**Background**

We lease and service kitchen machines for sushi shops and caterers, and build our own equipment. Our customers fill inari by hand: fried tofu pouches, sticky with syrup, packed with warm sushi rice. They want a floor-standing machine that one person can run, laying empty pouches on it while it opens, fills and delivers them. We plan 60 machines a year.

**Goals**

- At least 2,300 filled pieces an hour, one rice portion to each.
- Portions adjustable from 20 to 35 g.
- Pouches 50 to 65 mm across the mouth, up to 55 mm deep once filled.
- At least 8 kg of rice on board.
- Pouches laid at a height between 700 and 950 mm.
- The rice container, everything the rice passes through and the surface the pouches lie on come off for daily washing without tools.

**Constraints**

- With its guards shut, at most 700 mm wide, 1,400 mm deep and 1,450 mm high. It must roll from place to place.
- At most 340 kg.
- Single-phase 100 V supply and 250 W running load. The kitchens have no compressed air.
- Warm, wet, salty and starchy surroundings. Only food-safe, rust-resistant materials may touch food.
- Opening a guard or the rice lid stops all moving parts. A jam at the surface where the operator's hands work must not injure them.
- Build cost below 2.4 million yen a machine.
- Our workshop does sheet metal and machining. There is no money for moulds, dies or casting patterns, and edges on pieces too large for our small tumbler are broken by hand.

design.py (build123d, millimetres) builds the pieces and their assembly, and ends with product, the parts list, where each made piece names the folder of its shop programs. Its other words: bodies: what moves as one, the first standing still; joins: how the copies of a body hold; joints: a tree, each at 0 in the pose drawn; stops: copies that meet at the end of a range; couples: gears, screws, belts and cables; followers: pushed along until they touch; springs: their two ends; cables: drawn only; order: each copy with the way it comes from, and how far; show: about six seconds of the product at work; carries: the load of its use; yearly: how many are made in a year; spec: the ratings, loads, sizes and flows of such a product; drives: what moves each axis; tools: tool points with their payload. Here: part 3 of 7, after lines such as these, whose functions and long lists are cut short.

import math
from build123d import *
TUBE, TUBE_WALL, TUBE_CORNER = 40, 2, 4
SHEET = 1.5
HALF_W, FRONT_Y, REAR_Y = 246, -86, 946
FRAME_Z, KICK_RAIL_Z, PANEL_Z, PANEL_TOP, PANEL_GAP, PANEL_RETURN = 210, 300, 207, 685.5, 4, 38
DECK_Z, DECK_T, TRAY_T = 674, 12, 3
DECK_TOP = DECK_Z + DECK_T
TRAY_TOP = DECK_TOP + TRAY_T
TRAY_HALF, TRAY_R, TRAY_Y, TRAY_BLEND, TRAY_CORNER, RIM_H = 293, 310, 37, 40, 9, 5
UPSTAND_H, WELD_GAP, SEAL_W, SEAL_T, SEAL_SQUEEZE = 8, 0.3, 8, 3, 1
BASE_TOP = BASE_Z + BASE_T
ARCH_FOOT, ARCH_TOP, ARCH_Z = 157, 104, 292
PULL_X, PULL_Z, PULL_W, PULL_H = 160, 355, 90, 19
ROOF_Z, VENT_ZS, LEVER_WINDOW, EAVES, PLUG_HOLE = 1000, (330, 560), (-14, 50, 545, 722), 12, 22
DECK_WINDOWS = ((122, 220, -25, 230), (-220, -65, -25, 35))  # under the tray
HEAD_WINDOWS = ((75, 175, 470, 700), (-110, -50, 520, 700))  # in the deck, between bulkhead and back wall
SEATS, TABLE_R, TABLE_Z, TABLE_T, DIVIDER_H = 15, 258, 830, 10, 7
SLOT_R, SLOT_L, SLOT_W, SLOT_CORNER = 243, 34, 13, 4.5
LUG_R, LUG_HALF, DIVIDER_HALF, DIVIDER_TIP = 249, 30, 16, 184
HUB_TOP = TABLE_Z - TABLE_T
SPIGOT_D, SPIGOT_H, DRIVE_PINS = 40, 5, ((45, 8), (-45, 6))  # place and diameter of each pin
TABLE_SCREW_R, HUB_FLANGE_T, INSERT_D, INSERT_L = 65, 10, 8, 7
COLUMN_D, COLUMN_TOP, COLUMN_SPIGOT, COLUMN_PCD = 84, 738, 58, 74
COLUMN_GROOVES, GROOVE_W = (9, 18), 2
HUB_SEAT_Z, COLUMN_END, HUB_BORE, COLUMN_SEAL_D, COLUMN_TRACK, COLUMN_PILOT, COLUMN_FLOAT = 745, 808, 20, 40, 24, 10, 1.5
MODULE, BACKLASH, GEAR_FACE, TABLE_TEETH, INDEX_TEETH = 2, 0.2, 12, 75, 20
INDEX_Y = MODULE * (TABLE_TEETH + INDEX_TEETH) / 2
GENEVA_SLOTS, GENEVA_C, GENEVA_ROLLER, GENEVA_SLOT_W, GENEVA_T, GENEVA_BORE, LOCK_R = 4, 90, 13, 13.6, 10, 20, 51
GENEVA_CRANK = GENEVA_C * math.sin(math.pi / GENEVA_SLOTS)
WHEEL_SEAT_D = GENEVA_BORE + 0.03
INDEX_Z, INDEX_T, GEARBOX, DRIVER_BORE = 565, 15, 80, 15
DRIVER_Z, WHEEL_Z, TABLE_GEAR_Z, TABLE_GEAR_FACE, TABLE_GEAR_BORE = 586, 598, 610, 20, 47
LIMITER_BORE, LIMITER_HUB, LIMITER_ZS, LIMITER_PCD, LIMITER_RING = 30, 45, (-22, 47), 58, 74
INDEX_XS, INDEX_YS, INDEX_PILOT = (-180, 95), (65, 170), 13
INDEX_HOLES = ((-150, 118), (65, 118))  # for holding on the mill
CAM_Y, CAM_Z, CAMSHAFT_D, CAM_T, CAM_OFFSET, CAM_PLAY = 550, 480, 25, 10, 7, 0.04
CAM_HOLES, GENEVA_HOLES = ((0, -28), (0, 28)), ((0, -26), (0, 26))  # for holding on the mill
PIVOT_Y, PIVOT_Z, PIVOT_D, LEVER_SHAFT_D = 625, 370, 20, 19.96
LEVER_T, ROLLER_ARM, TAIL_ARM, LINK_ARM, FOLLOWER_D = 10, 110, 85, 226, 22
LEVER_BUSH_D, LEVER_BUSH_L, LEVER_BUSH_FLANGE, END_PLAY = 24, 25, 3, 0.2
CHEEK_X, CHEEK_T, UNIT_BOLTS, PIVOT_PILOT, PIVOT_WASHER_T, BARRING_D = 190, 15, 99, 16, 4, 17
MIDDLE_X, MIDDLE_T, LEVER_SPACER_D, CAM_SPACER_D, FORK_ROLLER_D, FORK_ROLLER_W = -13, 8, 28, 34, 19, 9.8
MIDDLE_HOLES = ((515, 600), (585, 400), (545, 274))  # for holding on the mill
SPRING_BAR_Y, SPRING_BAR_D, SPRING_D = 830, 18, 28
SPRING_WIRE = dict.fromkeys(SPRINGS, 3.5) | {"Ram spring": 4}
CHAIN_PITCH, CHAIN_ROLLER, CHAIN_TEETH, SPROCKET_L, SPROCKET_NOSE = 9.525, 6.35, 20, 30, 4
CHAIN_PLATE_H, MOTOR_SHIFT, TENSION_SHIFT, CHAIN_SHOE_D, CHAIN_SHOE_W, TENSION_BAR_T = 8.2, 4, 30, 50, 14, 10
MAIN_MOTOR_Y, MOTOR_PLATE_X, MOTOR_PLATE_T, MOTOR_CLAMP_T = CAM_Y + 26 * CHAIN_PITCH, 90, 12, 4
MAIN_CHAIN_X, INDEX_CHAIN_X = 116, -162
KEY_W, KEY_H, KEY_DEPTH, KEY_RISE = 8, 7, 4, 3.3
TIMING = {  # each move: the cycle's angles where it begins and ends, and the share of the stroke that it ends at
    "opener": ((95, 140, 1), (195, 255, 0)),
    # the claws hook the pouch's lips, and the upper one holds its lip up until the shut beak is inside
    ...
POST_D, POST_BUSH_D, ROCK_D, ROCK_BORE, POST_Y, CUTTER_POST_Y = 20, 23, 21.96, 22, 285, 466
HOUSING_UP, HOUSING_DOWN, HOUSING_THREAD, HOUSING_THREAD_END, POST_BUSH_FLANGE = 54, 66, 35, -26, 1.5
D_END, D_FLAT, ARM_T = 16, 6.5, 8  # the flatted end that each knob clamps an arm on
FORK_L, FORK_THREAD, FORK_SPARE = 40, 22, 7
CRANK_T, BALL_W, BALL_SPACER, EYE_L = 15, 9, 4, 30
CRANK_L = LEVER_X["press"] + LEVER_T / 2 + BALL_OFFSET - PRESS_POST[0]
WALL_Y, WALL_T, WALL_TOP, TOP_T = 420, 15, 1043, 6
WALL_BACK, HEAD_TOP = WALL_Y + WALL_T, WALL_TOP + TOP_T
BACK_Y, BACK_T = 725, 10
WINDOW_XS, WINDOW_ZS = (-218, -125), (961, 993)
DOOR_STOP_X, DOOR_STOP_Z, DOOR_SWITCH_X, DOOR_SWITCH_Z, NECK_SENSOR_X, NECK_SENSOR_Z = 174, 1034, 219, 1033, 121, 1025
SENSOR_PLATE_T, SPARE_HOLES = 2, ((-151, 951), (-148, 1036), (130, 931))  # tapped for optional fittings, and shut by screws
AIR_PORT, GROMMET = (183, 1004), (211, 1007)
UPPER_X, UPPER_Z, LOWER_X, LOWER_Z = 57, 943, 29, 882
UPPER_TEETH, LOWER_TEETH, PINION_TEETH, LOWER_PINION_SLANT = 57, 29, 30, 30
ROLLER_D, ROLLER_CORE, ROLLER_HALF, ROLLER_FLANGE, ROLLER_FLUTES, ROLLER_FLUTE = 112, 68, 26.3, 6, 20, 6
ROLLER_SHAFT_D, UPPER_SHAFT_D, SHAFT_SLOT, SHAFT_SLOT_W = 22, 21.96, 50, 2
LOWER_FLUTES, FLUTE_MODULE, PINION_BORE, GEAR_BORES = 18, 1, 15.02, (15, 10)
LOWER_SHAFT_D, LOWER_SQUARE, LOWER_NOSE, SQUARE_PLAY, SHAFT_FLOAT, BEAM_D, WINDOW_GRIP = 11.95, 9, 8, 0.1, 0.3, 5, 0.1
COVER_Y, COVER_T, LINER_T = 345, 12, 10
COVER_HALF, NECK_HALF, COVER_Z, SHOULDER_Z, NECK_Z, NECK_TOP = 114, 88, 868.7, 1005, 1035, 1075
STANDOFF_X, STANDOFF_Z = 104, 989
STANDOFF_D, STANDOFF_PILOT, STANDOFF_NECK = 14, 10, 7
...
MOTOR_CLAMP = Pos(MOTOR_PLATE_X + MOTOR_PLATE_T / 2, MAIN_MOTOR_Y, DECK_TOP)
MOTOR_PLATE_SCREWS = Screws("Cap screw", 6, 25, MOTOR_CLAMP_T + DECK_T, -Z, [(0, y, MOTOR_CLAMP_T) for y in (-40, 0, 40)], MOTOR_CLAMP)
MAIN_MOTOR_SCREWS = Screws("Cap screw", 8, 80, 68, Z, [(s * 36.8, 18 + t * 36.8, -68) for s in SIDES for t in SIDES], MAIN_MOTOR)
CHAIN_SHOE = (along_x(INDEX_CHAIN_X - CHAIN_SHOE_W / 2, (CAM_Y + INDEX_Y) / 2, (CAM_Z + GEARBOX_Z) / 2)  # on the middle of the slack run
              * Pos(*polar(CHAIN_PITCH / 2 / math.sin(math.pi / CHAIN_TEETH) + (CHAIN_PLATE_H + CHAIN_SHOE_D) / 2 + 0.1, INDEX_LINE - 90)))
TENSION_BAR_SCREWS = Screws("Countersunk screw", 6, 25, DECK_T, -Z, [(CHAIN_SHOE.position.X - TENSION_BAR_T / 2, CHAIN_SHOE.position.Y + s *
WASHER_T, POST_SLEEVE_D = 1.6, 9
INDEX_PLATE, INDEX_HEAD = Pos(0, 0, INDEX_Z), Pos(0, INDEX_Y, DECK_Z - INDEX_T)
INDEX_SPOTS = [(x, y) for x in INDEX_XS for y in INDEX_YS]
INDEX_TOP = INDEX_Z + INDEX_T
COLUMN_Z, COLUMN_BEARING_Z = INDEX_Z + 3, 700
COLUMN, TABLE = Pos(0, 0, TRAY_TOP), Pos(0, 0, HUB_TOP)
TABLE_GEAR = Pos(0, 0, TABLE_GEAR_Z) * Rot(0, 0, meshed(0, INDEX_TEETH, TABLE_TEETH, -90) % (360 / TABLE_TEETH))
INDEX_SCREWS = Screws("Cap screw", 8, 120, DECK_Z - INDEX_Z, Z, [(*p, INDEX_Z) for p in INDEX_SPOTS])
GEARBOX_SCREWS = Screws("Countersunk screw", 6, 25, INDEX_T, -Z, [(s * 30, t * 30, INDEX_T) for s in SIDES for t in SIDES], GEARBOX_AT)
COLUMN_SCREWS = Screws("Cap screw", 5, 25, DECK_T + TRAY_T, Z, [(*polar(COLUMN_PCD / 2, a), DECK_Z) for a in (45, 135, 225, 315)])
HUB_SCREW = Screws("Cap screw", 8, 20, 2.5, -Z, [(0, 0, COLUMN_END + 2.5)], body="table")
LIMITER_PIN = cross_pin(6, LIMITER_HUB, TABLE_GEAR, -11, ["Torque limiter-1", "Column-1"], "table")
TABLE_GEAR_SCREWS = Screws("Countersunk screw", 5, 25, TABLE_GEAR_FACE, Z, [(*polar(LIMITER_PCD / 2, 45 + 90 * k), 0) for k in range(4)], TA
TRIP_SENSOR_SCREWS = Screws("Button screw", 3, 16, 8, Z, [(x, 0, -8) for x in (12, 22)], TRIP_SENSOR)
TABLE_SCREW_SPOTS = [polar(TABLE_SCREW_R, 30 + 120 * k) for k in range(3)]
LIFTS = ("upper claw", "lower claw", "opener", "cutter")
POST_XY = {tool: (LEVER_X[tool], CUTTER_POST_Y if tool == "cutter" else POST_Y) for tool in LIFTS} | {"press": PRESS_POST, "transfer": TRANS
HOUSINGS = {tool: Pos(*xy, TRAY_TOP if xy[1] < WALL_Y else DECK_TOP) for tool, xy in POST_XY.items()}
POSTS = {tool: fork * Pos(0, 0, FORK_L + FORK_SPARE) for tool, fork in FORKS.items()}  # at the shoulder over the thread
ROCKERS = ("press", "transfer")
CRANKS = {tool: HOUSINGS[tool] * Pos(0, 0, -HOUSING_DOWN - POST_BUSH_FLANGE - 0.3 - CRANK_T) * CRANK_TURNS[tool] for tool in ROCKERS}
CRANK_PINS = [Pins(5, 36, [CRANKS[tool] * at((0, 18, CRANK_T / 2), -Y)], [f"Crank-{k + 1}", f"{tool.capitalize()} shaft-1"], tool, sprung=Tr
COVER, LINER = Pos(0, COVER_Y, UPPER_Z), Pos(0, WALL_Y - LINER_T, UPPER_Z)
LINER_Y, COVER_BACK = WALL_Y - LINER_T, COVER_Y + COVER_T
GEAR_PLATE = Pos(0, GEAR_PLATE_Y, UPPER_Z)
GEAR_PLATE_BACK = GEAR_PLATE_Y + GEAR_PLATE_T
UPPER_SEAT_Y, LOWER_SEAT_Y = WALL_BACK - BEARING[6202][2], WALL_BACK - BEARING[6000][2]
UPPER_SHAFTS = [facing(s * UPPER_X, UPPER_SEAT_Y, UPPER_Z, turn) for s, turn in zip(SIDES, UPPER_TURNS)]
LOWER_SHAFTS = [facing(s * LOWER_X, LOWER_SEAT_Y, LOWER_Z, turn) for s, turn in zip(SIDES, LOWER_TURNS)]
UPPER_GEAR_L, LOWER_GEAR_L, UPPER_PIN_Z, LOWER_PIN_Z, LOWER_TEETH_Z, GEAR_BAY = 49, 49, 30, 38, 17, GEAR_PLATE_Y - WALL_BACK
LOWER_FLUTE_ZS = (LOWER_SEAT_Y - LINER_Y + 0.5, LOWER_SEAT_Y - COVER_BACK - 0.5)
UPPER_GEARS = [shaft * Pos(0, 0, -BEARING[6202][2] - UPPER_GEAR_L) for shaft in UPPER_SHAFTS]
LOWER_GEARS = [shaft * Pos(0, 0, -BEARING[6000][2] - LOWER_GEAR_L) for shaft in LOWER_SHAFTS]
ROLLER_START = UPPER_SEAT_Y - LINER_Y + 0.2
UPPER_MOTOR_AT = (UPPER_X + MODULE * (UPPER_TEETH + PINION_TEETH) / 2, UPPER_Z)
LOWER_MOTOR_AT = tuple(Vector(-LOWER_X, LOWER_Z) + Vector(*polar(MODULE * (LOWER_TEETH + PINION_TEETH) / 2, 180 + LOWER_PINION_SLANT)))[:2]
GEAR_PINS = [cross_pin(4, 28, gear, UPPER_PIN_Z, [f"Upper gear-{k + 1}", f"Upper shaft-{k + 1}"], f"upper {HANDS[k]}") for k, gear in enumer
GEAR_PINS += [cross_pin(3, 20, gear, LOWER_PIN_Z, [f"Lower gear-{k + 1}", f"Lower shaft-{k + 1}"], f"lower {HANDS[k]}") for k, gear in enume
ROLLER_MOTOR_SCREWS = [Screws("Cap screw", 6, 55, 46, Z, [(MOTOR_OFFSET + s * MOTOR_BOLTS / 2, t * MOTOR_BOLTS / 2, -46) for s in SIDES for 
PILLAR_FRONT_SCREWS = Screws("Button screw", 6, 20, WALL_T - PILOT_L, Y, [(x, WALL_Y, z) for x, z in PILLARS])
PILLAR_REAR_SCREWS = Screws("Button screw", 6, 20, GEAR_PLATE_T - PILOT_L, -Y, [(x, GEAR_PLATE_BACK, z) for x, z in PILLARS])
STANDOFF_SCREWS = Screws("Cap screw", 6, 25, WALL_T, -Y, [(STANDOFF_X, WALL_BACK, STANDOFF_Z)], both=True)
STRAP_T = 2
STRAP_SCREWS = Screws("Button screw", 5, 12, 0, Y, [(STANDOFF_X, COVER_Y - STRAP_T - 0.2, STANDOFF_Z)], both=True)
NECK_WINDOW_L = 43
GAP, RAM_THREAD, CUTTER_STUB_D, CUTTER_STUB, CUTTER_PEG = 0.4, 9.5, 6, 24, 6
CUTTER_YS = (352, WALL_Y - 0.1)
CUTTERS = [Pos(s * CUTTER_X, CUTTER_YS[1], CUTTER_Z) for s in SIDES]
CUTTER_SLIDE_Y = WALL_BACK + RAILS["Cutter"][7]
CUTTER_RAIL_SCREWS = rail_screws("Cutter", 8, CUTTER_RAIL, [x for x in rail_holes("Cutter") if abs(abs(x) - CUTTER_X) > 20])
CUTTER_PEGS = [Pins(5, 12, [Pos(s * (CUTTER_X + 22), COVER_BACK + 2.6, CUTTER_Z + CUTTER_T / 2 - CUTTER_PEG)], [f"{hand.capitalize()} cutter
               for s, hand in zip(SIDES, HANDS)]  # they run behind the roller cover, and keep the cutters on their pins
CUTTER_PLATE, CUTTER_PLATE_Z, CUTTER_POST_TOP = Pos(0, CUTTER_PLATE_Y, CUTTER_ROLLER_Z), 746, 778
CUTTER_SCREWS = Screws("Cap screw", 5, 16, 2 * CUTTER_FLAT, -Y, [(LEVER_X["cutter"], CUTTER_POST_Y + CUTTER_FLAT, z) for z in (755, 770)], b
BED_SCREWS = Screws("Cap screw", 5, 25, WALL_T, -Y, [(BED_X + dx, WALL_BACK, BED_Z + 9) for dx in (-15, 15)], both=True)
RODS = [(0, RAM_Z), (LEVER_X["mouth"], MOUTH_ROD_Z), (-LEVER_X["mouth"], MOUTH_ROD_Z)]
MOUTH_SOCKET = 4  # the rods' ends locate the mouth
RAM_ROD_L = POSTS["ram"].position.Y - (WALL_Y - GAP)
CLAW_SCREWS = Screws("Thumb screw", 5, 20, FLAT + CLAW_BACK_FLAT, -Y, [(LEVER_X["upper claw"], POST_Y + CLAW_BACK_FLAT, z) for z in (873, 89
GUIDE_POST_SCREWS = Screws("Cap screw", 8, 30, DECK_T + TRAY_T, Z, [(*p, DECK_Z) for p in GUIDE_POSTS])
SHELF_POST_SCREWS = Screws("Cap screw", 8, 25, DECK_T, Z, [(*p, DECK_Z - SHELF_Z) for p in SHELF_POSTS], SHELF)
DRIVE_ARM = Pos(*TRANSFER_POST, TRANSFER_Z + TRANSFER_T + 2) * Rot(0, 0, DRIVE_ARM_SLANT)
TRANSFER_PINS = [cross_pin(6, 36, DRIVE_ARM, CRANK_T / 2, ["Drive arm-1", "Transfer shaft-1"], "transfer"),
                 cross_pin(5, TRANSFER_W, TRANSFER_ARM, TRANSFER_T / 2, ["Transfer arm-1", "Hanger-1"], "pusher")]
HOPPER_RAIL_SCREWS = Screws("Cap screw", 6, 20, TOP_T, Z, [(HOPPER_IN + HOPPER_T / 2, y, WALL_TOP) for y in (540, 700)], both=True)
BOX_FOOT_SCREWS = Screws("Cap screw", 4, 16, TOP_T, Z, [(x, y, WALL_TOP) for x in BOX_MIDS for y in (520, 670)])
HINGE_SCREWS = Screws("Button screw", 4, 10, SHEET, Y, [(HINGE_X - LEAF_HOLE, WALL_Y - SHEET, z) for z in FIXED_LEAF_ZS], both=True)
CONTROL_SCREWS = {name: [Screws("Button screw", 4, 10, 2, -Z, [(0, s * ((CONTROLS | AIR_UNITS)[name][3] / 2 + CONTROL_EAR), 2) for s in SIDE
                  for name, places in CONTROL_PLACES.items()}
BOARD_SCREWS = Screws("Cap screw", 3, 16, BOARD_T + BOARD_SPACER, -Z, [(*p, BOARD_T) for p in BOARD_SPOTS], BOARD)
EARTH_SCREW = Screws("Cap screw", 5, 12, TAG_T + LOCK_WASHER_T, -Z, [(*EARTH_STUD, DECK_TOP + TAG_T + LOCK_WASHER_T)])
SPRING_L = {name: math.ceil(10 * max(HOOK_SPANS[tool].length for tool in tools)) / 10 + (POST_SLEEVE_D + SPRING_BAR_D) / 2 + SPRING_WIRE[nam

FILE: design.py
def make_deck():
    notch_x, notch_y = HALF_W - TUBE - 0.5, REAR_Y - TUBE - 0.5
    with BuildPart() as part, about(DECK):
        slab("z", mirrored((HALF_W, FRONT_Y), (HALF_W, notch_y), (notch_x, notch_y, 3), (notch_x, REAR_Y)), DECK_Z, DECK_TOP)
        for window in (LEVER_WINDOW, *DECK_WINDOWS, *HEAD_WINDOWS):
            slab("z", oblong(*window, 8), DECK_Z, DECK_TOP, CUT)
        drill("z", HOUSING_THREAD + 0.4, POST_XY.values(), DECK_Z, DECK_TOP)
        drill("z", COLUMN_SPIGOT + 0.2, [(0, 0)], DECK_Z, DECK_TOP)
        drill("z", WAY_D, [DECK_WAY], DECK_Z, DECK_TOP)
        for screws in (DECK_SCREWS, BULKHEAD_SCREWS, BACK_SCREWS, CHEEK_HEAD_SCREWS, MIDDLE_HEAD_SCREWS, TENSION_BAR_SCREWS, COLUMN_SCREWS, GUIDE_POST_SCREWS, SHELF_POST_SCREWS):
            screws.clear()
        for x, y, _ in (place.position for place in MOTOR_PLATE_SCREWS.places):  # slots, to tension the main chain
            slab("z", link((x, y - MOTOR_SHIFT), DECK_T / 2, (x, y + MOTOR_SHIFT), DECK_T / 2), DECK_Z, DECK_TOP, CUT)
        for screws in (INDEX_SCREWS, EARTH_SCREW, *(CONTROL_SCREWS[name][0] for name in AIR_UNITS)):
            screws.tap(through=DECK_T)
        SIDE_SCREWS.tap()
    return part.part


def tray_outline(inset=0):
    half, radius = TRAY_HALF - inset, TRAY_R - inset
    plan = (disc(2 * radius, (0, TRAY_Y)) & oblong(-half, half, -TRAY_R, TRAY_Y)) + oblong(-half, half, TRAY_Y, WALL_Y - inset)
    plan = plan.face()
    plan = plan.fillet_2d(TRAY_BLEND - inset, [v for v in plan.vertices() if v.Y < 0 and abs(v.X) > half - 1])
    return plan.fillet_2d(TRAY_CORNER - inset, [v for v in plan.vertices() if v.Y > WALL_Y - 5])


def make_tray():
    """The housings and posts that stand on it are bedded in food-grade silicone."""
    with BuildPart() as part, about(TRAY):
        slab("z", tray_outline(), DECK_TOP, TRAY_TOP)
        drill("z", HOUSING_THREAD + 0.4, [xy for xy in POST_XY.values() if xy[1] < WALL_Y], DECK_TOP, TRAY_TOP)
        drill("z", COLUMN_SPIGOT + 0.2, [(0, 0)], DECK_TOP, TRAY_TOP)
        COLUMN_SCREWS.clear()
        GUIDE_POST_SCREWS.clear()
    return part.part


def make_tray_rim():
    with BuildPart() as part:
        slab("z", tray_outline(), 0, RIM_H)
        slab("z", tray_outline(TRAY_T), 0, RIM_H, CUT)
        block(-HALF_W, HALF_W, WALL_Y - 2 * TRAY_T, WALL_Y, 0, RIM_H, CUT)
    return part.part


def make_rear_rim():
    """The tray's upstand against the bulkhead, welded tight in short back steps with the tray clamped flat; the weld shuts the gaps at its ends too"""
    with BuildPart() as part:
        block(WELD_GAP - HALF_W, HALF_W - WELD_GAP, WALL_Y - TRAY_T, WALL_Y, 0, UPSTAND_H)
    return part.part


def panel_section(y, way):
    x, mid = HALF_W + 1.5 * SHEET, y + way * SHEET / 2
    return strip([(-x, y + way * PANEL_RETURN), (-x, mid), (x, mid), (x, y + way * PANEL_RETURN)])


def make_front_panel():
    y = FRONT_Y - PANEL_GAP
    with BuildPart() as part, about(FRONT_PANEL):
        slab("z", panel_section(y, 1), PANEL_Z, PANEL_TOP)
        slab("y", mirrored((ARCH_FOOT, PANEL_Z), (ARCH_TOP, ARCH_Z, 3)), y, y + SHEET, CUT)
        for s in SIDES:
            slab("y", Pos(s * PULL_X, PULL_Z) * oblong(-PULL_W / 2, PULL_W / 2, -PULL_H / 2, PULL_H / 2, 2), y, y + SHEET, CUT)
        FRONT_SCREWS.clear()
    return part.part


def make_rear_panel():
    y, vent_w, vent_l, vent_pitch = REAR_Y + PANEL_GAP, 4, 70, 16
    with BuildPart() as part, about(REAR_PANEL):
        slab("z", panel_section(y, -1), PANEL_Z, ROOF_Z - 4)
        with Locations([Pos(k * vent_pitch, 0, z) for k in range(-7, 8) for z in VENT_ZS]):
            slab("y", link((0, 0), vent_w / 2, (0, vent_l), vent_w / 2), y - SHEET, y, CUT)
        drill("y", 16.3, [CORD_WAY], y - SHEET, y)
        REAR_SCREWS.clear()
    return part.part


def make_side_panel():
    with BuildPart() as part, about(SIDE_PANELS[1]):
        block(HALF_W, HALF_W + SHEET, FRONT_Y, REAR_Y, PANEL_Z, PANEL_TOP)
        drill("x", PLUG_HOLE, [(CAM_Y, CAM_Z)], HALF_W, HALF_W + SHEET)
        for screws in (FRONT_SCREWS, REAR_SCREWS, SIDE_SCREWS):
            screws.clear()
    return part.part


def make_head_cover():
    low = ROOF_Z - SHEET
    with BuildPart() as part, about(HEAD_COVERS[1]):
        slab("x", outline((WALL_Y, DECK_TOP), (REAR_Y, DECK_TOP), (REAR_Y, low), (BACK_FACE, low), (BACK_FACE, WALL_TOP), (WALL_Y, WALL_TOP)), HALF_W, HALF_W + SHEET)
        drill("x", PLUG_HOLE, [tuple(SWITCH_HANDLE.position)[1:]], HALF_W, HALF_W + SHEET)  # the main switch on the right, a plug on the left
        REAR_SCREWS.clear()
        COVER_SCREWS.clear()
    return part.part


def make_roof():
    """Its front flange goes up under the eaves of the head's top, and into their seal."""
    front, rear, mid, half = BACK_FACE + SHEET / 2, REAR_Y + PANEL_GAP + SHEET / 2, ROOF_Z - SHEET / 2, HALF_W + 2 * SHEET
    with BuildPart() as part, about(ROOF):
        slab("x", strip([(front, WALL_TOP - SEAL_T + SEAL_SQUEEZE), (front, mid), (rear, mid), (rear, ROOF_Z - 15)]), -half, half)
        ROOF_SCREWS.clear()
    return part.part

# Head
def make_bulkhead():
    with BuildPart() as part, about(BULKHEAD):
        block(-HALF_W, HALF_W, WALL_Y, WALL_BACK, DECK_TOP, WALL_TOP)
        slab("y", oblong(*WINDOW_XS, *WINDOW_ZS, 4), WALL_Y, WALL_BACK, CUT)
        for s in SIDES:
            slab("y", Pos(s * DOOR_SWITCH_X, DOOR_SWITCH_Z) * oblong(-7, 7, -7, 7, 2.5), WALL_Y, WALL_BACK, CUT)
            inner, outer = CUTTER_X + CUTTER_PIN_XS[0], CUTTER_X + CUTTER_PIN_XS[1] + CUTTER_OPEN  # the cutter covers its slot, open or shut
            slab("y", link((s * inner, CUTTER_Z), 4.3, (s * outer, CUTTER_Z), 4.3), WALL_Y, WALL_BACK, CUT)
            seat(*SEAT[6202], 30, WALL_T, at((s * UPPER_X, WALL_BACK, UPPER_Z), Y))
            seat(*SEAT[6000], 21, WALL_T, at((s * LOWER_X, WALL_BACK, LOWER_Z), Y))
        seat(WIPER_D, WIPER_T, BUSH_D, WALL_T, *(facing(x, WALL_Y, z) for x, z in RODS))
        seat(PILLAR_PILOT, PILOT_L + 0.5, 0, 0, *(at((x, WALL_BACK, z), Y) for x, z in PILLARS))
        drill("y", 6, [AIR_PORT], WALL_Y, WALL_BACK)
        drill("y", 12, [GROMMET], WALL_Y, WALL_BACK)
        drill("y", 4.5, [(s * NECK_SENSOR_X, NECK_SENSOR_Z) for s in SIDES], WALL_Y, WALL_BACK)
        for screws in (BED_SCREWS, STANDOFF_SCREWS, PILLAR_FRONT_SCREWS):
            screws.clear()
        for screws in (DOOR_STOP_SCREWS, NECK_SENSOR_SCREWS, SENSOR_PLATE_SCREWS, BLANKING_SCREWS, HINGE_SCREWS):
            screws.tap(through=WALL_T)
        for screws in (LID_SCREWS, BULKHEAD_SCREWS, COVER_SCREWS, DOOR_SWITCH_SCREWS, CUTTER_RAIL_SCREWS):
            screws.tap()
    return part.part


def make_back_wall():
    with BuildPart() as part, about(BACK_WALL):
        block(-HALF_W, HALF_W, BACK_Y, BACK_FACE, DECK_TOP, WALL_TOP)
        drill("y", WAY_D, [(x, WAY_Z) for x in WALL_WAYS], BACK_Y, BACK_FACE)
        for screws in (ROOF_SCREWS, BOARD_SCREWS, *(screws for name in CONTROLS for screws in CONTROL_SCREWS[name])):
            screws.tap(through=BACK_T)
        for screws in (LID_SCREWS, BACK_SCREWS, COVER_SCREWS):
            screws.tap()
    return part.part


def make_head_top():
    half = HALF_W + SHEET
    with BuildPart() as part, about(HEAD_LID):
        slab("z", oblong(-half, half, WALL_Y, BACK_FACE + EAVES, 2), WALL_TOP, HEAD_TOP)
        drill("z", TOP_WAY_D, [TOP_WAY], WALL_TOP, HEAD_TOP)
        for screws in (LID_SCREWS, HOPPER_RAIL_SCREWS, BOX_FOOT_SCREWS):
            screws.clear()
    return part.part


def make_door_stop():
    with BuildPart() as part, about(DOOR_STOPS[1]):
        slab("y", Pos(DOOR_STOP_X, DOOR_STOP_Z) * oblong(-19, 19, -9, 9, 1), WALL_Y - DOOR_STOP_T, WALL_Y)
        DOOR_STOP_SCREWS.clear(sunk=DOOR_STOP_T)
    return part.part


def make_sensor_plate():
    """Its inner edge follows the roller cover's shoulder."""
    half = SENSOR_PLATE_T / 2
    with BuildPart() as part:
        slab("y", outline((-12, -6, 1), (19, -6, 1), (19, 14, 1), (-20, 14, 1)), -half, half)
        drill("y", 4.5, [(0, 0)], -half, half)
        NECK_SENSOR_SCREWS.clear(SENSOR_PLATES[1])
        SENSOR_PLATE_SCREWS.clear(SENSOR_PLATES[1])
    return part.part


# Camshaft and levers
def make_cheek():
    front, step, rear, low = CAM_Y - 70, PIVOT_Y + 30, SPRING_BAR_Y + 30, SPRING_Z + 30
    x0, x1 = CHEEK_X, CHEEK_OUT
    with BuildPart() as part, about(CHEEKS[1]):
        slab("x", outline((front, BASE_TOP), (rear, BASE_TOP), (rear, low, 15), (step, low, 25), (step, DECK_Z), (front, DECK_Z)), x0, x1)
        slab("x", oblong(front + 30, PIVOT_Y - 30, BASE_TOP + 35, CAM_Z - 80, 15), x0, x1, CUT)
        slab("x", oblong(front + 30, step - 30, CAM_Z + 80, DECK_Z - 35, 15), x0, x1, CUT)
        drill("x", 48, [(CAM_Y, CAM_Z)], x0, x1)
        drill("x", PIVOT_PILOT, [(PIVOT_Y, PIVOT_Z)], x0, x1)
        drill("x", 12, [TIMING_SENSOR], x0, x1)
        SPRING_BAR_SCREWS.clear()
        UNIT_SCREWS.cut(revolved((0, 0), (14, 0), (14, -40), (0, -40)), HERE)
        CHEEK_FOOT_SCREWS.tap()
        CHEEK_HEAD_SCREWS.tap()
    return part.part


def make_middle_cheek():
    """Holds the camshaft and the lever shaft beside the ram's lever, where the springs pull hardest."""
    front, foot, rear, neck, x0, x1 = CAM_Y - 58, PIVOT_Y - 27, PIVOT_Y + 26, CAM_Y - 8, MIDDLE_X - MIDDLE_T / 2, MIDDLE_X + MIDDLE_T / 2
    with BuildPart() as part, about(MIDDLE_CHEEK):
        slab("x", outline((front, BASE_TOP), (foot, BASE_TOP), (foot, PIVOT_Z - 45, 20), (rear, PIVOT_Z - 20, 20), (rear, PIVOT_Z + 20, 20), (CAM_Y + 35, CAM_Z - 40, 30),
                          (CAM_Y + 35, CAM_Z + 20, 30), (neck, CAM_Z + 70, 30), (neck, DECK_Z), (front, DECK_Z)), x0, x1)
        slab("x", oblong(front + 22, foot - 24, BASE_TOP + 32, CAM_Z - 55, 15), x0, x1, CUT)
        drill("x", SEAT[6806][0], [(CAM_Y, CAM_Z)], x0, x1)
        drill("x", LEVER_SPACER_D + SLIP, [(PIVOT_Y, PIVOT_Z)], x0, x1)
        drill("x", CLEAR[6], MIDDLE_HOLES, x0, x1)
        MIDDLE_FOOT_SCREWS.tap()
        MIDDLE_HEAD_SCREWS.tap()
    return part.part


def make_bearing_sleeve():
    """Takes a cam spacer's place, and carries the middle bearing over the camshaft's key seat."""
    bore, shoulder = CAMSHAFT_D + CAM_PLAY, MIDDLE_X + BEARING[6806][2] / 2 - BEARING_SLEEVE.position.X
    with BuildPart() as part:
        turned((bore, 0), (JOURNAL[6806], 0, LEAD), (JOURNAL[6806], shoulder), (CAM_SPACER_D, shoulder), (CAM_SPACER_D, CAM_SPACER_L, 0.3), (bore, CAM_SPACER_L))
    return part.part


def make_motor_plate():
    x0, x1 = MOTOR_PLATE_X, MOTOR_PLATE_X + MOTOR_PLATE_T
    with BuildPart() as part, about(MAIN_MOTOR):
        y0, y1, foot = MAIN_MOTOR_Y - 55, MAIN_MOTOR_Y + 55, CAM_Z - 36
        slab("x", outline((y0, foot, 12), (y1, foot, 12), (y1, DECK_Z), (y0, DECK_Z)), x0, x1)
        drill("x", 34.4, [(MAIN_MOTOR_Y, CAM_Z)], x0, x1)
        MAIN_MOTOR_SCREWS.tap(through=MOTOR_PLATE_T)
        MOTOR_PLATE_SCREWS.tap()
    return part.part


def make_motor_clamp():
    """It bridges the deck's slots under the heads of the motor plate's screws."""
    with BuildPart() as part:
        slab("z", oblong(-12, 12, -53, 53, 4), 0, MOTOR_CLAMP_T)
        MOTOR_PLATE_SCREWS.clear(MOTOR_CLAMP)
    return part.part


def make_tension_bar():
    """The chain shoe is clamped in its slot, and goes down as the index chain wears."""
    r = CLEAR[8] / 2
    with BuildPart() as part:
        slab("z", outline((-20, -TENSION_SHIFT - 25, 8), (20, -TENSION_SHIFT - 25, 8), *((20 * s, DECK_Z - CHAIN_SHOE.position.Z) for s in (1, -1))), -TENSION_BAR_T, 0)
        slab("z", link((0, 8), r, (0, -TENSION_SHIFT), r), -TENSION_BAR_T, 0, CUT)
        TENSION_BAR_SCREWS.tap(CHAIN_SHOE)
    return part.part


def make_chain_shoe():
    return sleeve(CHAIN_SHOE_D, 8.5, CHAIN_SHOE_W)


def make_camshaft():
    half = CAMSHAFT_HALF
    with BuildPart() as part:
        turned((0, -half), (CAMSHAFT_D, -half, 1), (CAMSHAFT_D, half, 1), (0, half))
        key_seat(CAMSHAFT_D, KEY_W, KEY_DEPTH, INDEX_CHAIN_X - SPROCKET_L - 1, DISC_X + DISC_T + 5)
        round_bar(BARRING_D, BARRING_SCREW.places[0].position.X, half, CUT)
        BARRING_SCREW.tap(CAMSHAFT)
    return part.part


def cam_outline(tool):
    """Dwells are arcs about the shaft; each stroke is a row of short arcs."""
    moves, spans = TIMING[tool], []
    for (start, end, _), after in zip(moves, [*(move[0] for move in moves[1:]), moves[0][0] + 360]):
        for a, b, n in ((start, end, 8), (end, after, 1 + (after - end > 120))):
            spans += [(a + (b - a) * k / n, a + (b - a) * (k + 1) / n) for k in range(n)]
    return Face(Wire([Edge.make_three_point_arc(*(cam_point(tool, angle) for angle in (a, (a + b) / 2, b))) for a, b in spans]))


def make_cam(tool):
    with BuildPart() as part:
        slab("z", cam_outline(tool), 0, CAM_T)
        round_bar(CAMSHAFT_D + CAM_PLAY, 0, CAM_T, CUT)
        keyway(CAMSHAFT_D, KEY_W, KEY_RISE, 0, CAM_T)
        drill("z", CLEAR[6], CAM_HOLES, 0, CAM_T)
    return part.part


def make_timing_disc():
    track = CAM_Y - TIMING_SENSOR[0]
    with BuildPart() as part:
        round_bar(2 * track + 20, 0, DISC_T)
        round_bar(CAMSHAFT_D + 0.2, 0, DISC_T, CUT)
        keyway(CAMSHAFT_D, KEY_W + 0.2, 3.4, 0, DISC_T)
        slab("z", oblong(-track - 20, 10 - track, -10, 10, 2), 0, DISC_T, CUT)
    return part.part


def sleeve(outside, bore, length):
    with BuildPart() as part:
        ring(outside, bore, 0, length, 0.3)
    return part.part


def make_cam_spacer():
    return sleeve(CAM_SPACER_D, CAMSHAFT_D + 0.2, CAM_SPACER_L)


def make_lever_spacer(length):
    """The short ones fit the shaft closely: one of them bears in the middle cheek."""
    return sleeve(LEVER_SPACER_D, PIVOT_D + 0.5 * (length > LEVER_SPACER_L + 1), length)


def tie_bar(d, length, thread, depth):
    """Tapped at both ends."""
    with BuildPart() as part:
        turned((0, 0), (d, 0, LEAD), (d, length, LEAD), (0, length))
        tap(thread, depth, Pos(0, 0, length), FLIP)
    return part.part


def pillar(d, length, pilot, pilot_l, thread, depth):
    """A tie bar with a spigot beyond each shoulder."""
    end = length + pilot_l
    with BuildPart() as part:
        turned((0, -pilot_l), (pilot, -pilot_l, LEAD), (pilot, 0), (d, 0, 0.3), (d, length, 0.3), (pilot, length), (pilot, end, LEAD), (0, end))
        if depth:
            tap(thread, depth, Pos(0, 0, end), Pos(0, 0, -pilot_l) * FLIP)
        else:
            round_bar(CLEAR[thread], -pilot_l, end, CUT)
    return part.part


def make_lever_shaft():
    return pillar(LEVER_SHAFT_D, 2 * CHEEK_X, PIVOT_PILOT - SLIP, CHEEK_T - 1, 10, 20)


def make_spring_bar():
    return tie_bar(SPRING_BAR_D, 2 * CHEEK_X, 8, 18)


def make_lever(tool):
    """Drawn at mid stroke: the roller's arm along y, the spring's tail against it, the lifting arm along -x."""
    hub, boss, tip, arm, half = 24, 15, 13 if tool in ROCKERS else 17, ARM[tool], LEVER_T / 2
    way = Vector(-1, 0) if tool in LIFTS else Vector(0, 1)
    end, slot = (arm + 7, FORK_ROLLER_D / 2 + 0.3) if tool == "ram" else (arm + 1, FORK_ROLLER_D / 2 + 0.1)
    with BuildPart() as part:
        slab("z", link((0, 0), hub, (0, -TAIL_ARM), 8), -half, half)
        slab("z", link((0, 0), hub, tuple(way * end)[:2], tip), -half, half)
        if tool in LIFTS:
            slab("z", link((0, 0), hub, (0, ROLLER_ARM), boss), -half, half)
            fillet([e for e in part.edges().filter_by(Axis.Z) if -40 < e.center().X < -10 and 10 < abs(e.center().Y) < 40], 12)
        round_bar(LEVER_BUSH_D, -half, half, CUT)
        drill("z", 10, [(0, ROLLER_ARM)], -half, half)
        drill("z", 6, [(0, -TAIL_ARM)], -half, half)
        if tool in ROCKERS:
            drill("z", 6, [(0, arm)], -half, half)
        else:
            slab("z", link(tuple(way * (arm - 1))[:2], slot, tuple(way * end)[:2], slot), -half, half, CUT)
    return part.part


def make_spring(name):
    """Hooked on its lever's post and on the spring bar."""
    return sleeve(SPRING_D, SPRING_D - 2 * SPRING_WIRE[name], SPRING_L[name])


# Indexer
def index_outline():
    (x0, x1), (y0, y1), rim = INDEX_XS, INDEX_YS, 17
    nose = (-60, y0 - rim, 15), (-42, -42, 32), (42, -42, 32), (60, y0 - rim, 15)
    return outline((x0 - rim, y0 - rim, 12), *nose, (x1 + rim, y0 - rim, 12), (x1 + rim, y1 + rim, 12), (x0 - rim, y1 + rim, 12))


def make_index_plate():
    """Its seats carry the table and the pinion; their upper bearings float."""
    with BuildPart() as part, about(INDEX_PLATE):
        slab("z", index_outline(), INDEX_Z, INDEX_TOP)
        seat(SEAT[6205][0], INDEX_TOP - COLUMN_Z, 44, INDEX_T, Pos(0, 0, INDEX_TOP))
        seat(*SEAT[6202], 28, INDEX_T, Pos(0, INDEX_Y, INDEX_TOP))
        seat(INDEX_PILOT, PILOT_L + 0.5, CLEAR[8], INDEX_T, *(Pos(*spot, INDEX_TOP) for spot in INDEX_SPOTS))
        drill("z", 24, [(-GENEVA_C, INDEX_Y)], INDEX_Z, INDEX_TOP)
        drill("z", CLEAR[6], INDEX_HOLES, INDEX_Z, INDEX_TOP)
        GEARBOX_SCREWS.clear()
    return part.part


def make_index_head():
    """Its nose is piloted on the column housing, and the pillars' spigots carry that line down to the index plate."""
    low = DECK_Z - INDEX_T
    with BuildPart() as part, about(INDEX_HEAD):
        slab("z", index_outline(), low, DECK_Z)
        seat(SEAT[6202][0], SEAT[6202][1] + 1, 28, INDEX_T, INDEX_HEAD * FLIP)
        seat(INDEX_PILOT, PILOT_L + 0.5, CLEAR[8], INDEX_T, *(Pos(*spot, low) * FLIP for spot in INDEX_SPOTS))
        drill("z", COLUMN_SPIGOT + SLIP, [(0, 0)], low, DECK_Z)
        drill("z", CAP_HEAD[5] + 1, [tuple(place.position)[:2] for place in COLUMN_SCREWS.places], low, DECK_Z)
        drill("z", CLEAR[6], INDEX_HOLES, low, DECK_Z)
        TRIP_SENSOR_SCREWS.tap()
    return part.part


def make_index_pillar():
    return pillar(20, DECK_Z - INDEX_T - INDEX_TOP, INDEX_PILOT - SLIP, PILOT_L, 8, 0)


def make_geneva_driver():
    arm_t, top, relief = 10, WHEEL_Z + GENEVA_T - DRIVER_Z, 65.5
    with BuildPart() as part:
        round_bar(2 * LOCK_R, 0, top)
        drill("z", 2 * relief, [(GENEVA_C, 0)], arm_t, top)
        slab("z", link((0, 0), LOCK_R, (GENEVA_CRANK, 0), 11), 0, arm_t)
        round_bar(DRIVER_BORE, 0, top, CUT)
        keyway(DRIVER_BORE, 5, 2.3, 0, top)
        drill("z", 5, [(GENEVA_CRANK, 0)], 0, arm_t)
        drill("x", 6, [(0, 16)], 0, GENEVA_C - relief + 1)
    return part.part


def make_geneva_wheel():
    slot, t = GENEVA_SLOT_W / 2, GENEVA_T
    with BuildPart() as part:
        round_bar(2 * round(GENEVA_CRANK), 0, t)
        with PolarLocations(0, GENEVA_SLOTS):
            drill("z", 2 * LOCK_R + 0.3, [(GENEVA_C, 0)], 0, t)
        with PolarLocations(0, GENEVA_SLOTS, 180 / GENEVA_SLOTS):
            slab("z", link((GENEVA_C - GENEVA_CRANK - 1, 0), slot, (GENEVA_C, 0), slot), 0, t, CUT)
        round_bar(GENEVA_BORE, 0, t, CUT)
        keyway(GENEVA_BORE, 6, 2.8, 0, t)
        drill("z", CLEAR[6], GENEVA_HOLES, 0, t)
    return part.part


def make_index_pinion():
    """Shaft and pinion in one."""
    z0, wheel_top, teeth_top, head = INDEX_Z + 4, WHEEL_Z + GENEVA_T, TABLE_GEAR_Z + TABLE_GEAR_FACE + 1, DECK_Z - INDEX_T
    bore, width = JOURNAL[6202], BEARING[6202][2]
    with BuildPart() as part, about(Pos(0, 0, z0)):
        turned((0, z0), (bore, z0, LEAD), (bore, INDEX_TOP), (19, INDEX_TOP), (19, WHEEL_Z - 1), (WHEEL_SEAT_D, WHEEL_Z), (WHEEL_SEAT_D, wheel_top), (28, wheel_top),
               (28, teeth_top), (20, teeth_top), (20, head), (bore, head), (bore, head + width, LEAD), (0, head + width))
        slab("z", spur(MODULE, INDEX_TEETH), TABLE_GEAR_Z - 1, teeth_top)
        key_seat(20, 6, 3.5, WHEEL_Z - 1, wheel_top - 1)
    return part.part


def make_table_gear():
    """Screwed to the torque limiter's flange."""
    with BuildPart() as part:
        slab("z", spur(MODULE, TABLE_TEETH), 0, TABLE_GEAR_FACE)
        round_bar(TABLE_GEAR_BORE, 0, TABLE_GEAR_FACE, CUT)
        TABLE_GEAR_SCREWS.clear(TABLE_GEAR)
    return part.part


def make_column():
    """It is thinner above the upper journal, so that no bearing is forced over the seal's track."""
    bore, width = JOURNAL[6205], BEARING[6205][2]
    collar, gear_d, hub_d, journal_top = TABLE_GEAR_Z + LIMITER_ZS[1], LIMITER_BORE - SLIP, HUB_BORE - SLIP, COLUMN_BEARING_Z + width
    with BuildPart() as part, about(Pos(0, 0, COLUMN_Z)):
        turned((0, COLUMN_Z), (bore, COLUMN_Z, LEAD), (bore, COLUMN_Z + width), (gear_d, COLUMN_Z + width, LEAD), (gear_d, collar), (36, collar), (36, collar + 10),
               (32, collar + 12), (32, COLUMN_BEARING_Z), (bore, COLUMN_BEARING_Z), (bore, journal_top), (COLUMN_TRACK, journal_top + 1), (COLUMN_TRACK, HUB_SEAT_Z, 0.3),
               (hub_d, HUB_SEAT_Z), (hub_d, COLUMN_END, LEAD), (0, COLUMN_END))
        key_seat(HUB_BORE, 6, 3.5, HUB_SEAT_Z + 10, HUB_SEAT_Z + 50)
        HUB_SCREW.tap()
        LIMITER_PIN.drill()
    return part.part


# Column and table
def make_column_housing():
    outer, foot, roof = SEAT[6205][0], DECK_Z - COLUMN_PILOT, COLUMN_BEARING_Z + SEAT[6205][1] + COLUMN_FLOAT
    with BuildPart() as part, about(COLUMN):
        turned((outer, foot, LEAD), (COLUMN_SPIGOT, foot, 1), (COLUMN_SPIGOT, TRAY_TOP), (COLUMN_D, TRAY_TOP), (COLUMN_D, COLUMN_TOP, 1), (COLUMN_SEAL_D, COLUMN_TOP, LEAD),
               (COLUMN_SEAL_D, roof), (outer, roof))
        with Locations([(0, 0, TRAY_TOP + z) for z in COLUMN_GROOVES]):
            turned((COLUMN_D - 2, 0), (COLUMN_D, 0), (COLUMN_D, GROOVE_W), (COLUMN_D - 2, GROOVE_W), mode=CUT)
        COLUMN_SCREWS.tap()
    return part.part


def make_hub():
    skirt, skirt_z, flange, flange_z, floor = 100, 732, 2 * TABLE_SCREW_R + 16, HUB_TOP - HUB_FLANGE_T, COLUMN_END + 0.5
    with BuildPart() as part, about(TABLE):
        turned((HUB_BORE, HUB_SEAT_Z, LEAD), (COLUMN_D + 4, HUB_SEAT_Z), (COLUMN_D + 4, skirt_z), (skirt, skirt_z, 1), (skirt, flange_z), (flange, flange_z, 1), (flange, HUB_TOP, 1),
               (SPIGOT_D, HUB_TOP), (SPIGOT_D, HUB_TOP + SPIGOT_H, 1), (30, HUB_TOP + SPIGOT_H), (30, floor), (HUB_BORE, floor))
        keyway(HUB_BORE, 6, 2.8, HUB_SEAT_Z, floor)
        drill("z", CLEAR[5], TABLE_SCREW_SPOTS, flange_z, HUB_TOP)
        for x, d in DRIVE_PINS:
            with Locations((x, 0, HUB_TOP)):
                turned((0, 0), (d - GRIP, 0), (d - GRIP, -12), (0, -12 - 0.3 * d), mode=CUT)
    return part.part


def make_turntable():
    with BuildPart() as part, about(TABLE):
        round_bar(2 * TABLE_R, HUB_TOP, TABLE_Z)
        divider = outline((TABLE_R + 5, -LUG_HALF), (TABLE_R + 5, LUG_HALF), (LUG_R, LUG_HALF, 2), (LUG_R, DIVIDER_HALF, 6), (DIVIDER_TIP, 0, 4),
                          (LUG_R, -DIVIDER_HALF, 6), (LUG_R, -LUG_HALF, 2)) & disc(2 * TABLE_R)
        with PolarLocations(0, SEATS, -90):
            slab("z", divider.face(), TABLE_Z, TABLE_Z + DIVIDER_H)
        with PolarLocations(SLOT_R, SEATS, 90):
            slab("z", oblong(-SLOT_W / 2, SLOT_W / 2, -SLOT_L / 2, SLOT_L / 2, SLOT_CORNER), HUB_TOP, TABLE_Z, CUT)
        round_bar(SPIGOT_D + 0.2, HUB_TOP, HUB_TOP + SPIGOT_H + 0.5, CUT)
        for x, d in DRIVE_PINS:
            drill("z", d + 0.2, [(x, 0)], HUB_TOP, HUB_TOP + 4.5)
        drill("z", INSERT_D - 0.9, TABLE_SCREW_SPOTS, HUB_TOP, HUB_TOP + INSERT_L + 0.5)
    return part.part


# Posts, rock shafts and links
def make_post_housing():
    bore, thread_end = POST_BUSH_D, HOUSING_THREAD_END
    with BuildPart() as part:
        turned((bore, -HOUSING_DOWN, LEAD), (32, -HOUSING_DOWN, LEAD), (32, thread_end), (HOUSING_THREAD, thread_end, 1), (HOUSING_THREAD, 0), (44, 0), (44, HOUSING_UP, 2), (bore, HOUSING_UP, LEAD))
    return part.part


def post(d, *top):
    """A sliding post or rod: an M10 end for the fork head, and the shaft up to top."""
    turned((0, -FORK_THREAD), (10, -FORK_THREAD, 1), (10, 0), (d - RUNNING, 0, LEAD), *top)


def d_end(z):
    """The corners of the end that an arm is clamped on, above a shoulder at z."""
    return (D_END, z), (D_END, z + ARM_T - 0.5, LEAD), (0, z + ARM_T - 0.5)


def finish_d_end(z):
    block(-D_END, D_END, -D_END, -D_FLAT, z, z + ARM_T, CUT)
    tap(8, 19, Pos(0, 0, z + ARM_T - 0.5))


def post_height(tool, z):
    return z - POSTS[tool].position.Z


def arm_post(tool, arm_z):
    z = post_height(tool, arm_z)
    with BuildPart() as part:
        post(POST_D, (POST_D - RUNNING, z), *d_end(z))
        finish_d_end(z)
    return part.part


def make_opener_post():
    return arm_post("opener", OPENER_Z)


def make_lower_claw_post():
    return arm_post("lower claw", LOWER_ARM_Z)


def flatted_post(tool, flat_z, top, front, back, screws):
    low, z = post_height(tool, flat_z), post_height(tool, top)
    with BuildPart() as part:
        post(POST_D, (POST_D - RUNNING, z, LEAD), (0, z))
        block(-POST_D, POST_D, -POST_D, -front, low, z, CUT)
        block(-POST_D, POST_D, back, POST_D, low, z, CUT)
        screws.clear(POSTS[tool])
    return part.part


def make_upper_claw_post():
    return flatted_post("upper claw", CLAW_Z + CLAW_FOOT, CLAW_POST_TOP, FLAT, CLAW_BACK_FLAT, CLAW_SCREWS)


def make_cutter_post():
    return flatted_post("cutter", CUTTER_PLATE_Z, CUTTER_POST_TOP, CUTTER_FLAT, CUTTER_FLAT, CUTTER_SCREWS)

def rock_shaft(tool, *end):
    foot, collar = CRANKS[tool].position.Z - HOUSINGS[tool].position.Z, HOUSING_UP + POST_BUSH_FLANGE
    turned((0, foot), (POST_D - RUNNING, foot, LEAD), (POST_D - RUNNING, collar), (ROCK_D, collar), *end)
    CRANK_PINS[ROCKERS.index(tool)].drill(HOUSINGS[tool])


def make_press_shaft():
    z = HOLDER_Z - TRAY_TOP
    with BuildPart() as part:
        rock_shaft("press", (ROCK_D, z), *d_end(z))
        finish_d_end(z)
    return part.part


def make_transfer_shaft():
    z = DRIVE_ARM.position.Z + CRANK_T - DECK_TOP
    with BuildPart() as part:
        rock_shaft("transfer", (ROCK_D, z, LEAD), (0, z))
        TRANSFER_PINS[0].drill(HOUSINGS["transfer"])
    return part.part


def make_crank():
    with BuildPart() as part:
        slab("z", link((0, 0), 18, (CRANK_L, 0), 9), 0, CRANK_T)
        round_bar(POST_D, 0, CRANK_T, CUT)
        drill("z", 6, [(CRANK_L, 0)], 0, CRANK_T)
        CRANK_PINS[0].drill(CRANKS["press"])
    return part.part


def make_ball_spacer():
    return sleeve(POST_SLEEVE_D, 6.2, BALL_SPACER)


def make_mouth_rod():
    z = POSTS["mouth"].position.Y - (WALL_Y - GAP) + MOUTH_SOCKET
    with BuildPart() as part:
        post(ROD_D, (ROD_D - RUNNING, z, LEAD), (0, z))
        tap(6, 15, Pos(0, 0, z))
    return part.part


def make_ram_rod():
    z = RAM_ROD_L
    with BuildPart() as part:
        post(ROD_D, (ROD_D - RUNNING, z), (6.2, z), (6.2, z + 2), (8, z + 2), (8, z + RAM_THREAD, 0.8), (0, z + RAM_THREAD))
    return part.part


def make_idle_rod():
    with BuildPart() as part:
        turned((0, -IDLE_ROD_L), (ROD_D - RUNNING, -IDLE_ROD_L, 1), (ROD_D - RUNNING, MOUTH_SOCKET, LEAD), (0, MOUTH_SOCKET))
        tap(6, 15, Pos(0, 0, MOUTH_SOCKET))
    return part.part


# Rice feed
def make_gear_plate():
    corners = (-141, 802, 8), (140, 802, 8), (140, 890, 10), (200, 890, 8), (200, 990, 8), (145, 990, 6), (145, 1020, 8), (-141, 1020, 6), (-141, 999, 4), (-124, 991, 4), (-124, 952, 4), (-141, 944, 4)
    y0, y1 = GEAR_PLATE_Y, GEAR_PLATE_BACK
    with BuildPart() as part, about(GEAR_PLATE):
        slab("y", outline(*corners), y0, y1)
        for s in SIDES:
            seat(SEAT[6201][0], SEAT[6201][1] + SHAFT_FLOAT, 26, GEAR_PLATE_T, facing(s * UPPER_X, y0, UPPER_Z))
            seat(SEAT[608][0], SEAT[608][1] + SHAFT_FLOAT, 17, GEAR_PLATE_T, facing(s * LOWER_X, y0, LOWER_Z))
        seat(PILLAR_PILOT, PILOT_L + 0.5, 0, 0, *(facing(x, y0, z) for x, z in PILLARS))
        drill("y", BUSH_D, RODS, y0, y1)
        drill("y", 30.2, [UPPER_MOTOR_AT, LOWER_MOTOR_AT], y0, y1)
        PILLAR_REAR_SCREWS.clear()
        for screws in ROLLER_MOTOR_SCREWS:
            screws.tap(through=GEAR_PLATE_T)
    return part.part


def make_gear_pillar():
    return pillar(16, GEAR_BAY, PILLAR_PILOT - SLIP, PILOT_L, 6, 15)


def roller_shaft(front, rear, *nose):
    """Steps down from the shoulder at z = 0: front journal, the gear's seat, rear journal."""
    (bore, _, width), step = BEARING[front], -BEARING[front][2] - GEAR_BAY
    end = step - BEARING[rear][2]
    turned((0, end), (JOURNAL[rear], end, LEAD), (JOURNAL[rear], step), (bore - SLIP, step, 0.3), (bore - SLIP, -width - LEAD), (JOURNAL[front], -width), (JOURNAL[front], 0), *nose)


def make_upper_shaft():
    front, d = UPPER_SEAT_Y - COVER_Y - 3, UPPER_SHAFT_D
    with BuildPart() as part:
        roller_shaft(6202, 6201, (d, 0), (d, front, 1), (0, front))
        key_seat(ROLLER_SHAFT_D, 6, 3.5, ROLLER_START + 5.5, ROLLER_START + 45.5)
        block(-d, d, -SHAFT_SLOT_W / 2, SHAFT_SLOT_W / 2, front - SHAFT_SLOT_W, front, CUT)
        GEAR_PINS[0].drill(UPPER_SHAFTS[0])
    return part.part


def make_lower_shaft():
    """The roller slips on its square."""
    (z0, z1), nose, d, half = LOWER_FLUTE_ZS, LOWER_SEAT_Y - COVER_Y, LOWER_SHAFT_D, LOWER_SQUARE / 2
    with BuildPart() as part:
        roller_shaft(6000, 608, (d, 0, LEAD), (d, z1, LEAD), (LOWER_NOSE - RUNNING, z1), (LOWER_NOSE - RUNNING, nose, 1), (0, nose))
        with PolarLocations(0, 4):
            block(half, d, -d, d, z0, nose, CUT)
        GEAR_PINS[2].drill(LOWER_SHAFTS[0])
    return part.part


def make_lower_roller(broached=True):
    half = (LOWER_SQUARE + SQUARE_PLAY) / 2
    with BuildPart() as part:
        slab("z", spur(FLUTE_MODULE, LOWER_FLUTES), *LOWER_FLUTE_ZS)
        slab("z", oblong(-half, half, -half, half) if broached else disc(LOWER_SQUARE), *LOWER_FLUTE_ZS, CUT)
    return part.part


def make_upper_gear():
    bore = GEAR_BORES[0]
    with BuildPart() as part:
        turned((bore, 0), (20, 0), (20, 2), (28, 2), (28, UPPER_GEAR_L - 2), (20, UPPER_GEAR_L - 2), (20, UPPER_GEAR_L), (bore, UPPER_GEAR_L))
        slab("z", spur(MODULE, UPPER_TEETH), 2, 2 + GEAR_FACE)
        round_bar(bore, 0, UPPER_GEAR_L, CUT)
        GEAR_PINS[0].drill(UPPER_GEARS[0])
    return part.part


def make_lower_gear():
    bore, teeth_z = GEAR_BORES[1], LOWER_TEETH_Z
    with BuildPart() as part:
        turned((bore, 0), (14.5, 0), (14.5, teeth_z), (20, teeth_z), (20, LOWER_GEAR_L - 2), (14.5, LOWER_GEAR_L - 2), (14.5, LOWER_GEAR_L), (bore, LOWER_GEAR_L))
        slab("z", spur(MODULE, LOWER_TEETH), teeth_z, teeth_z + GEAR_FACE)
        round_bar(bore, 0, LOWER_GEAR_L, CUT)
        GEAR_PINS[2].drill(LOWER_GEARS[0])
    return part.part


def make_motor_pinion():
    with BuildPart() as part:
        slab("z", spur(MODULE, PINION_TEETH), 0, GEAR_FACE)
        turned((0, GEAR_FACE), (30, GEAR_FACE), (30, 26, LEAD), (0, 26))
        round_bar(PINION_BORE, 0, 26, CUT)
        drill("x", 5, [(0, 20)], 0, 16)
    return part.part


def make_roller_half():
    flute, cone_top = ROLLER_FLUTE, 21
    with BuildPart() as part:
        turned((ROLLER_SHAFT_D, 0), (ROLLER_D, 0, 1), (ROLLER_D, ROLLER_FLANGE), (ROLLER_D - 8, ROLLER_FLANGE), (ROLLER_CORE, cone_top), (ROLLER_CORE, ROLLER_HALF), (ROLLER_SHAFT_D, ROLLER_HALF))
        with PolarLocations(0, ROLLER_FLUTES):
            slab("z", link((ROLLER_CORE / 2 - 1, 0), flute / 2, (ROLLER_D, 0), flute / 2), ROLLER_FLANGE, ROLLER_HALF, CUT)
        keyway(ROLLER_SHAFT_D, 6.1, 2.8, 0, ROLLER_HALF)
    return part.part


def cover_outline():
    return mirrored((COVER_HALF, COVER_Z, 16), (COVER_HALF, SHOULDER_Z, 10), (NECK_HALF, NECK_Z, 10), (NECK_HALF, NECK_TOP))


def standoff_slots(d):
    """The plate hangs by their tops, and is free to grow along them."""
    r, z = (d + PEG_PLAY) / 2, STANDOFF_Z - PEG_PLAY / 2
    for s in SIDES:
        slab("y", Pos(s * STANDOFF_X, z) * link((-WARM_PLAY / 2, 0), r, (WARM_PLAY / 2, 0), r), COVER_Y, WALL_Y, CUT)


def make_roller_liner():
    with BuildPart() as part, about(LINER):
        slab("y", cover_outline(), LINER_Y, WALL_Y)
        for s in SIDES:
            seat(35, 7, ROLLER_SHAFT_D + 2, LINER_T, at((s * UPPER_X, WALL_Y, UPPER_Z), Y))
            seat(22, 7, 13, LINER_T, at((s * LOWER_X, WALL_Y, LOWER_Z), Y))
        drill("y", 5.9, [(s * GUIDE_PIN_X, z) for s in SIDES for z in GUIDE_PIN_ZS], LINER_Y, WALL_Y)
        standoff_slots(STANDOFF_D)
    return part.part


def make_roller_cover():
    with BuildPart() as part, about(COVER):
        slab("y", cover_outline(), COVER_Y, COVER_BACK)
        for s in SIDES:
            seat(34, 6, ROLLER_SHAFT_D + WARM_PLAY, COVER_T, facing(s * UPPER_X, COVER_Y, UPPER_Z))
        drill("y", LOWER_NOSE + WARM_PLAY, [(s * LOWER_X, LOWER_Z) for s in SIDES], COVER_Y, COVER_BACK)
        standoff_slots(STANDOFF_PILOT)
    return part.part


def make_standoff():
    """Carries the liner, then the cover; the strap hangs on its neck."""
    shoulder, neck, end = WALL_Y - COVER_BACK, WALL_Y - COVER_Y - 0.2, WALL_Y - STRAP_SCREWS.places[0].position.Y
    with BuildPart() as part:
        turned((0, 0), (STANDOFF_D, 0, LEAD), (STANDOFF_D, shoulder, LEAD), (STANDOFF_PILOT, shoulder), (STANDOFF_PILOT, neck, LEAD), (STANDOFF_NECK, neck), (STANDOFF_NECK, end), (0, end))
        tap(6, 13, FLIP)
        tap(5, 14, Pos(0, 0, end))
    return part.part


def make_cover_strap():
    low, top, stem, foot, lip, mid = STANDOFF_Z - 11, STANDOFF_Z + 11, 16, 884, 27, COVER_Y - STRAP_T / 2
    with BuildPart() as part, about(COVER):
        slab("y", mirrored((stem, foot, 3), (stem, low, 25), (COVER_HALF - 2, low, 2), (COVER_HALF - 2, top, 2)), COVER_Y - STRAP_T, COVER_Y)
        slab("x", strip([(mid, top), (mid, top + 4), (mid - 15, top + 4)], STRAP_T, STRAP_T), -lip, lip)
        for x in (-STANDOFF_X, STANDOFF_X):
            slab("y", link((x, STANDOFF_Z - 0.1), STANDOFF_NECK / 2 + 0.1, (x, low - 10), STANDOFF_NECK / 2 + 0.1), COVER_Y - STRAP_T, COVER_Y, CUT)
    return part.part


def make_rice_guide():
    half = (LINER_Y - COVER_BACK) / 2 - 0.1
    with BuildPart() as part:
        slab("y", Pos(0, -UPPER_Z) * outline((60, NECK_TOP), (NECK_HALF - 2, NECK_TOP), (NECK_HALF - 2, 980), (36, 980), (36, 1000)), -half, half)
        drill("y", ROLLER_D + 3, [(UPPER_X, 0)], -half, half)
        drill("y", 6.2, [(GUIDE_PIN_X, z - UPPER_Z) for z in GUIDE_PIN_ZS], -half, half)
        drill("x", BEAM_D, [(0, NECK_SENSOR_Z - UPPER_Z)], 0, NECK_HALF)
    return part.part


def make_neck_window():
    """A clear rod that fills the hole for the neck sensors' beam; the rice wipes its end."""
    with BuildPart() as part:
        round_bar(BEAM_D + WINDOW_GRIP, 0, NECK_WINDOW_L)
    return part.part


# Cutter, mouth and ram
def make_cutter(side):
    """side: -1 left, 1 right. The nose passes over the mouth's wall and is bevelled at its edge; the cutter pulls off its two pins for washing."""
    edge, step, tail, half, depth = CUTTER_EDGE, MOUTH_W / 2 + 1 - CUTTER_X, 32, CUTTER_T / 2, CUTTER_YS[1] - CUTTER_YS[0]
    corners = (edge, half), (edge, half - CUTTER_LAND), (edge + half - CUTTER_LAND, 0), (step, 0), (step, -half), (tail, -half), (tail, half)
    with BuildPart() as part:
        slab("y", outline(*((side * x, z) for x, z in corners)), -depth, 0)
        with Locations([at((x, 0, 0), Y) for x in CUTTER_PIN_XS]):
            turned((0, 0), (CUTTER_STUB_D, 0), (CUTTER_STUB_D, -CUTTER_STUB - 1), (0, -CUTTER_STUB - 1 - 0.3 * CUTTER_STUB_D), mode=CUT)
        CUTTER_PEGS[side > 0].sink(CUTTER_PEG, CUTTERS[side > 0])
    return part.part


def make_cutter_pin():
    """Pressed flush into its slide, it passes through the bulkhead's slot without touching."""
    shoulder, root, stub = CUTTER_SLIDE_Y - CUTTER_YS[1], CUTTER_PIN_D + GRIP, CUTTER_STUB_D - RUNNING
    with BuildPart() as part:
        turned((0, -CUTTER_SLIDE_T), (root, -CUTTER_SLIDE_T, 0.3), (root, shoulder), (stub, shoulder), (stub, shoulder + CUTTER_STUB, LEAD), (0, shoulder + CUTTER_STUB))
    return part.part
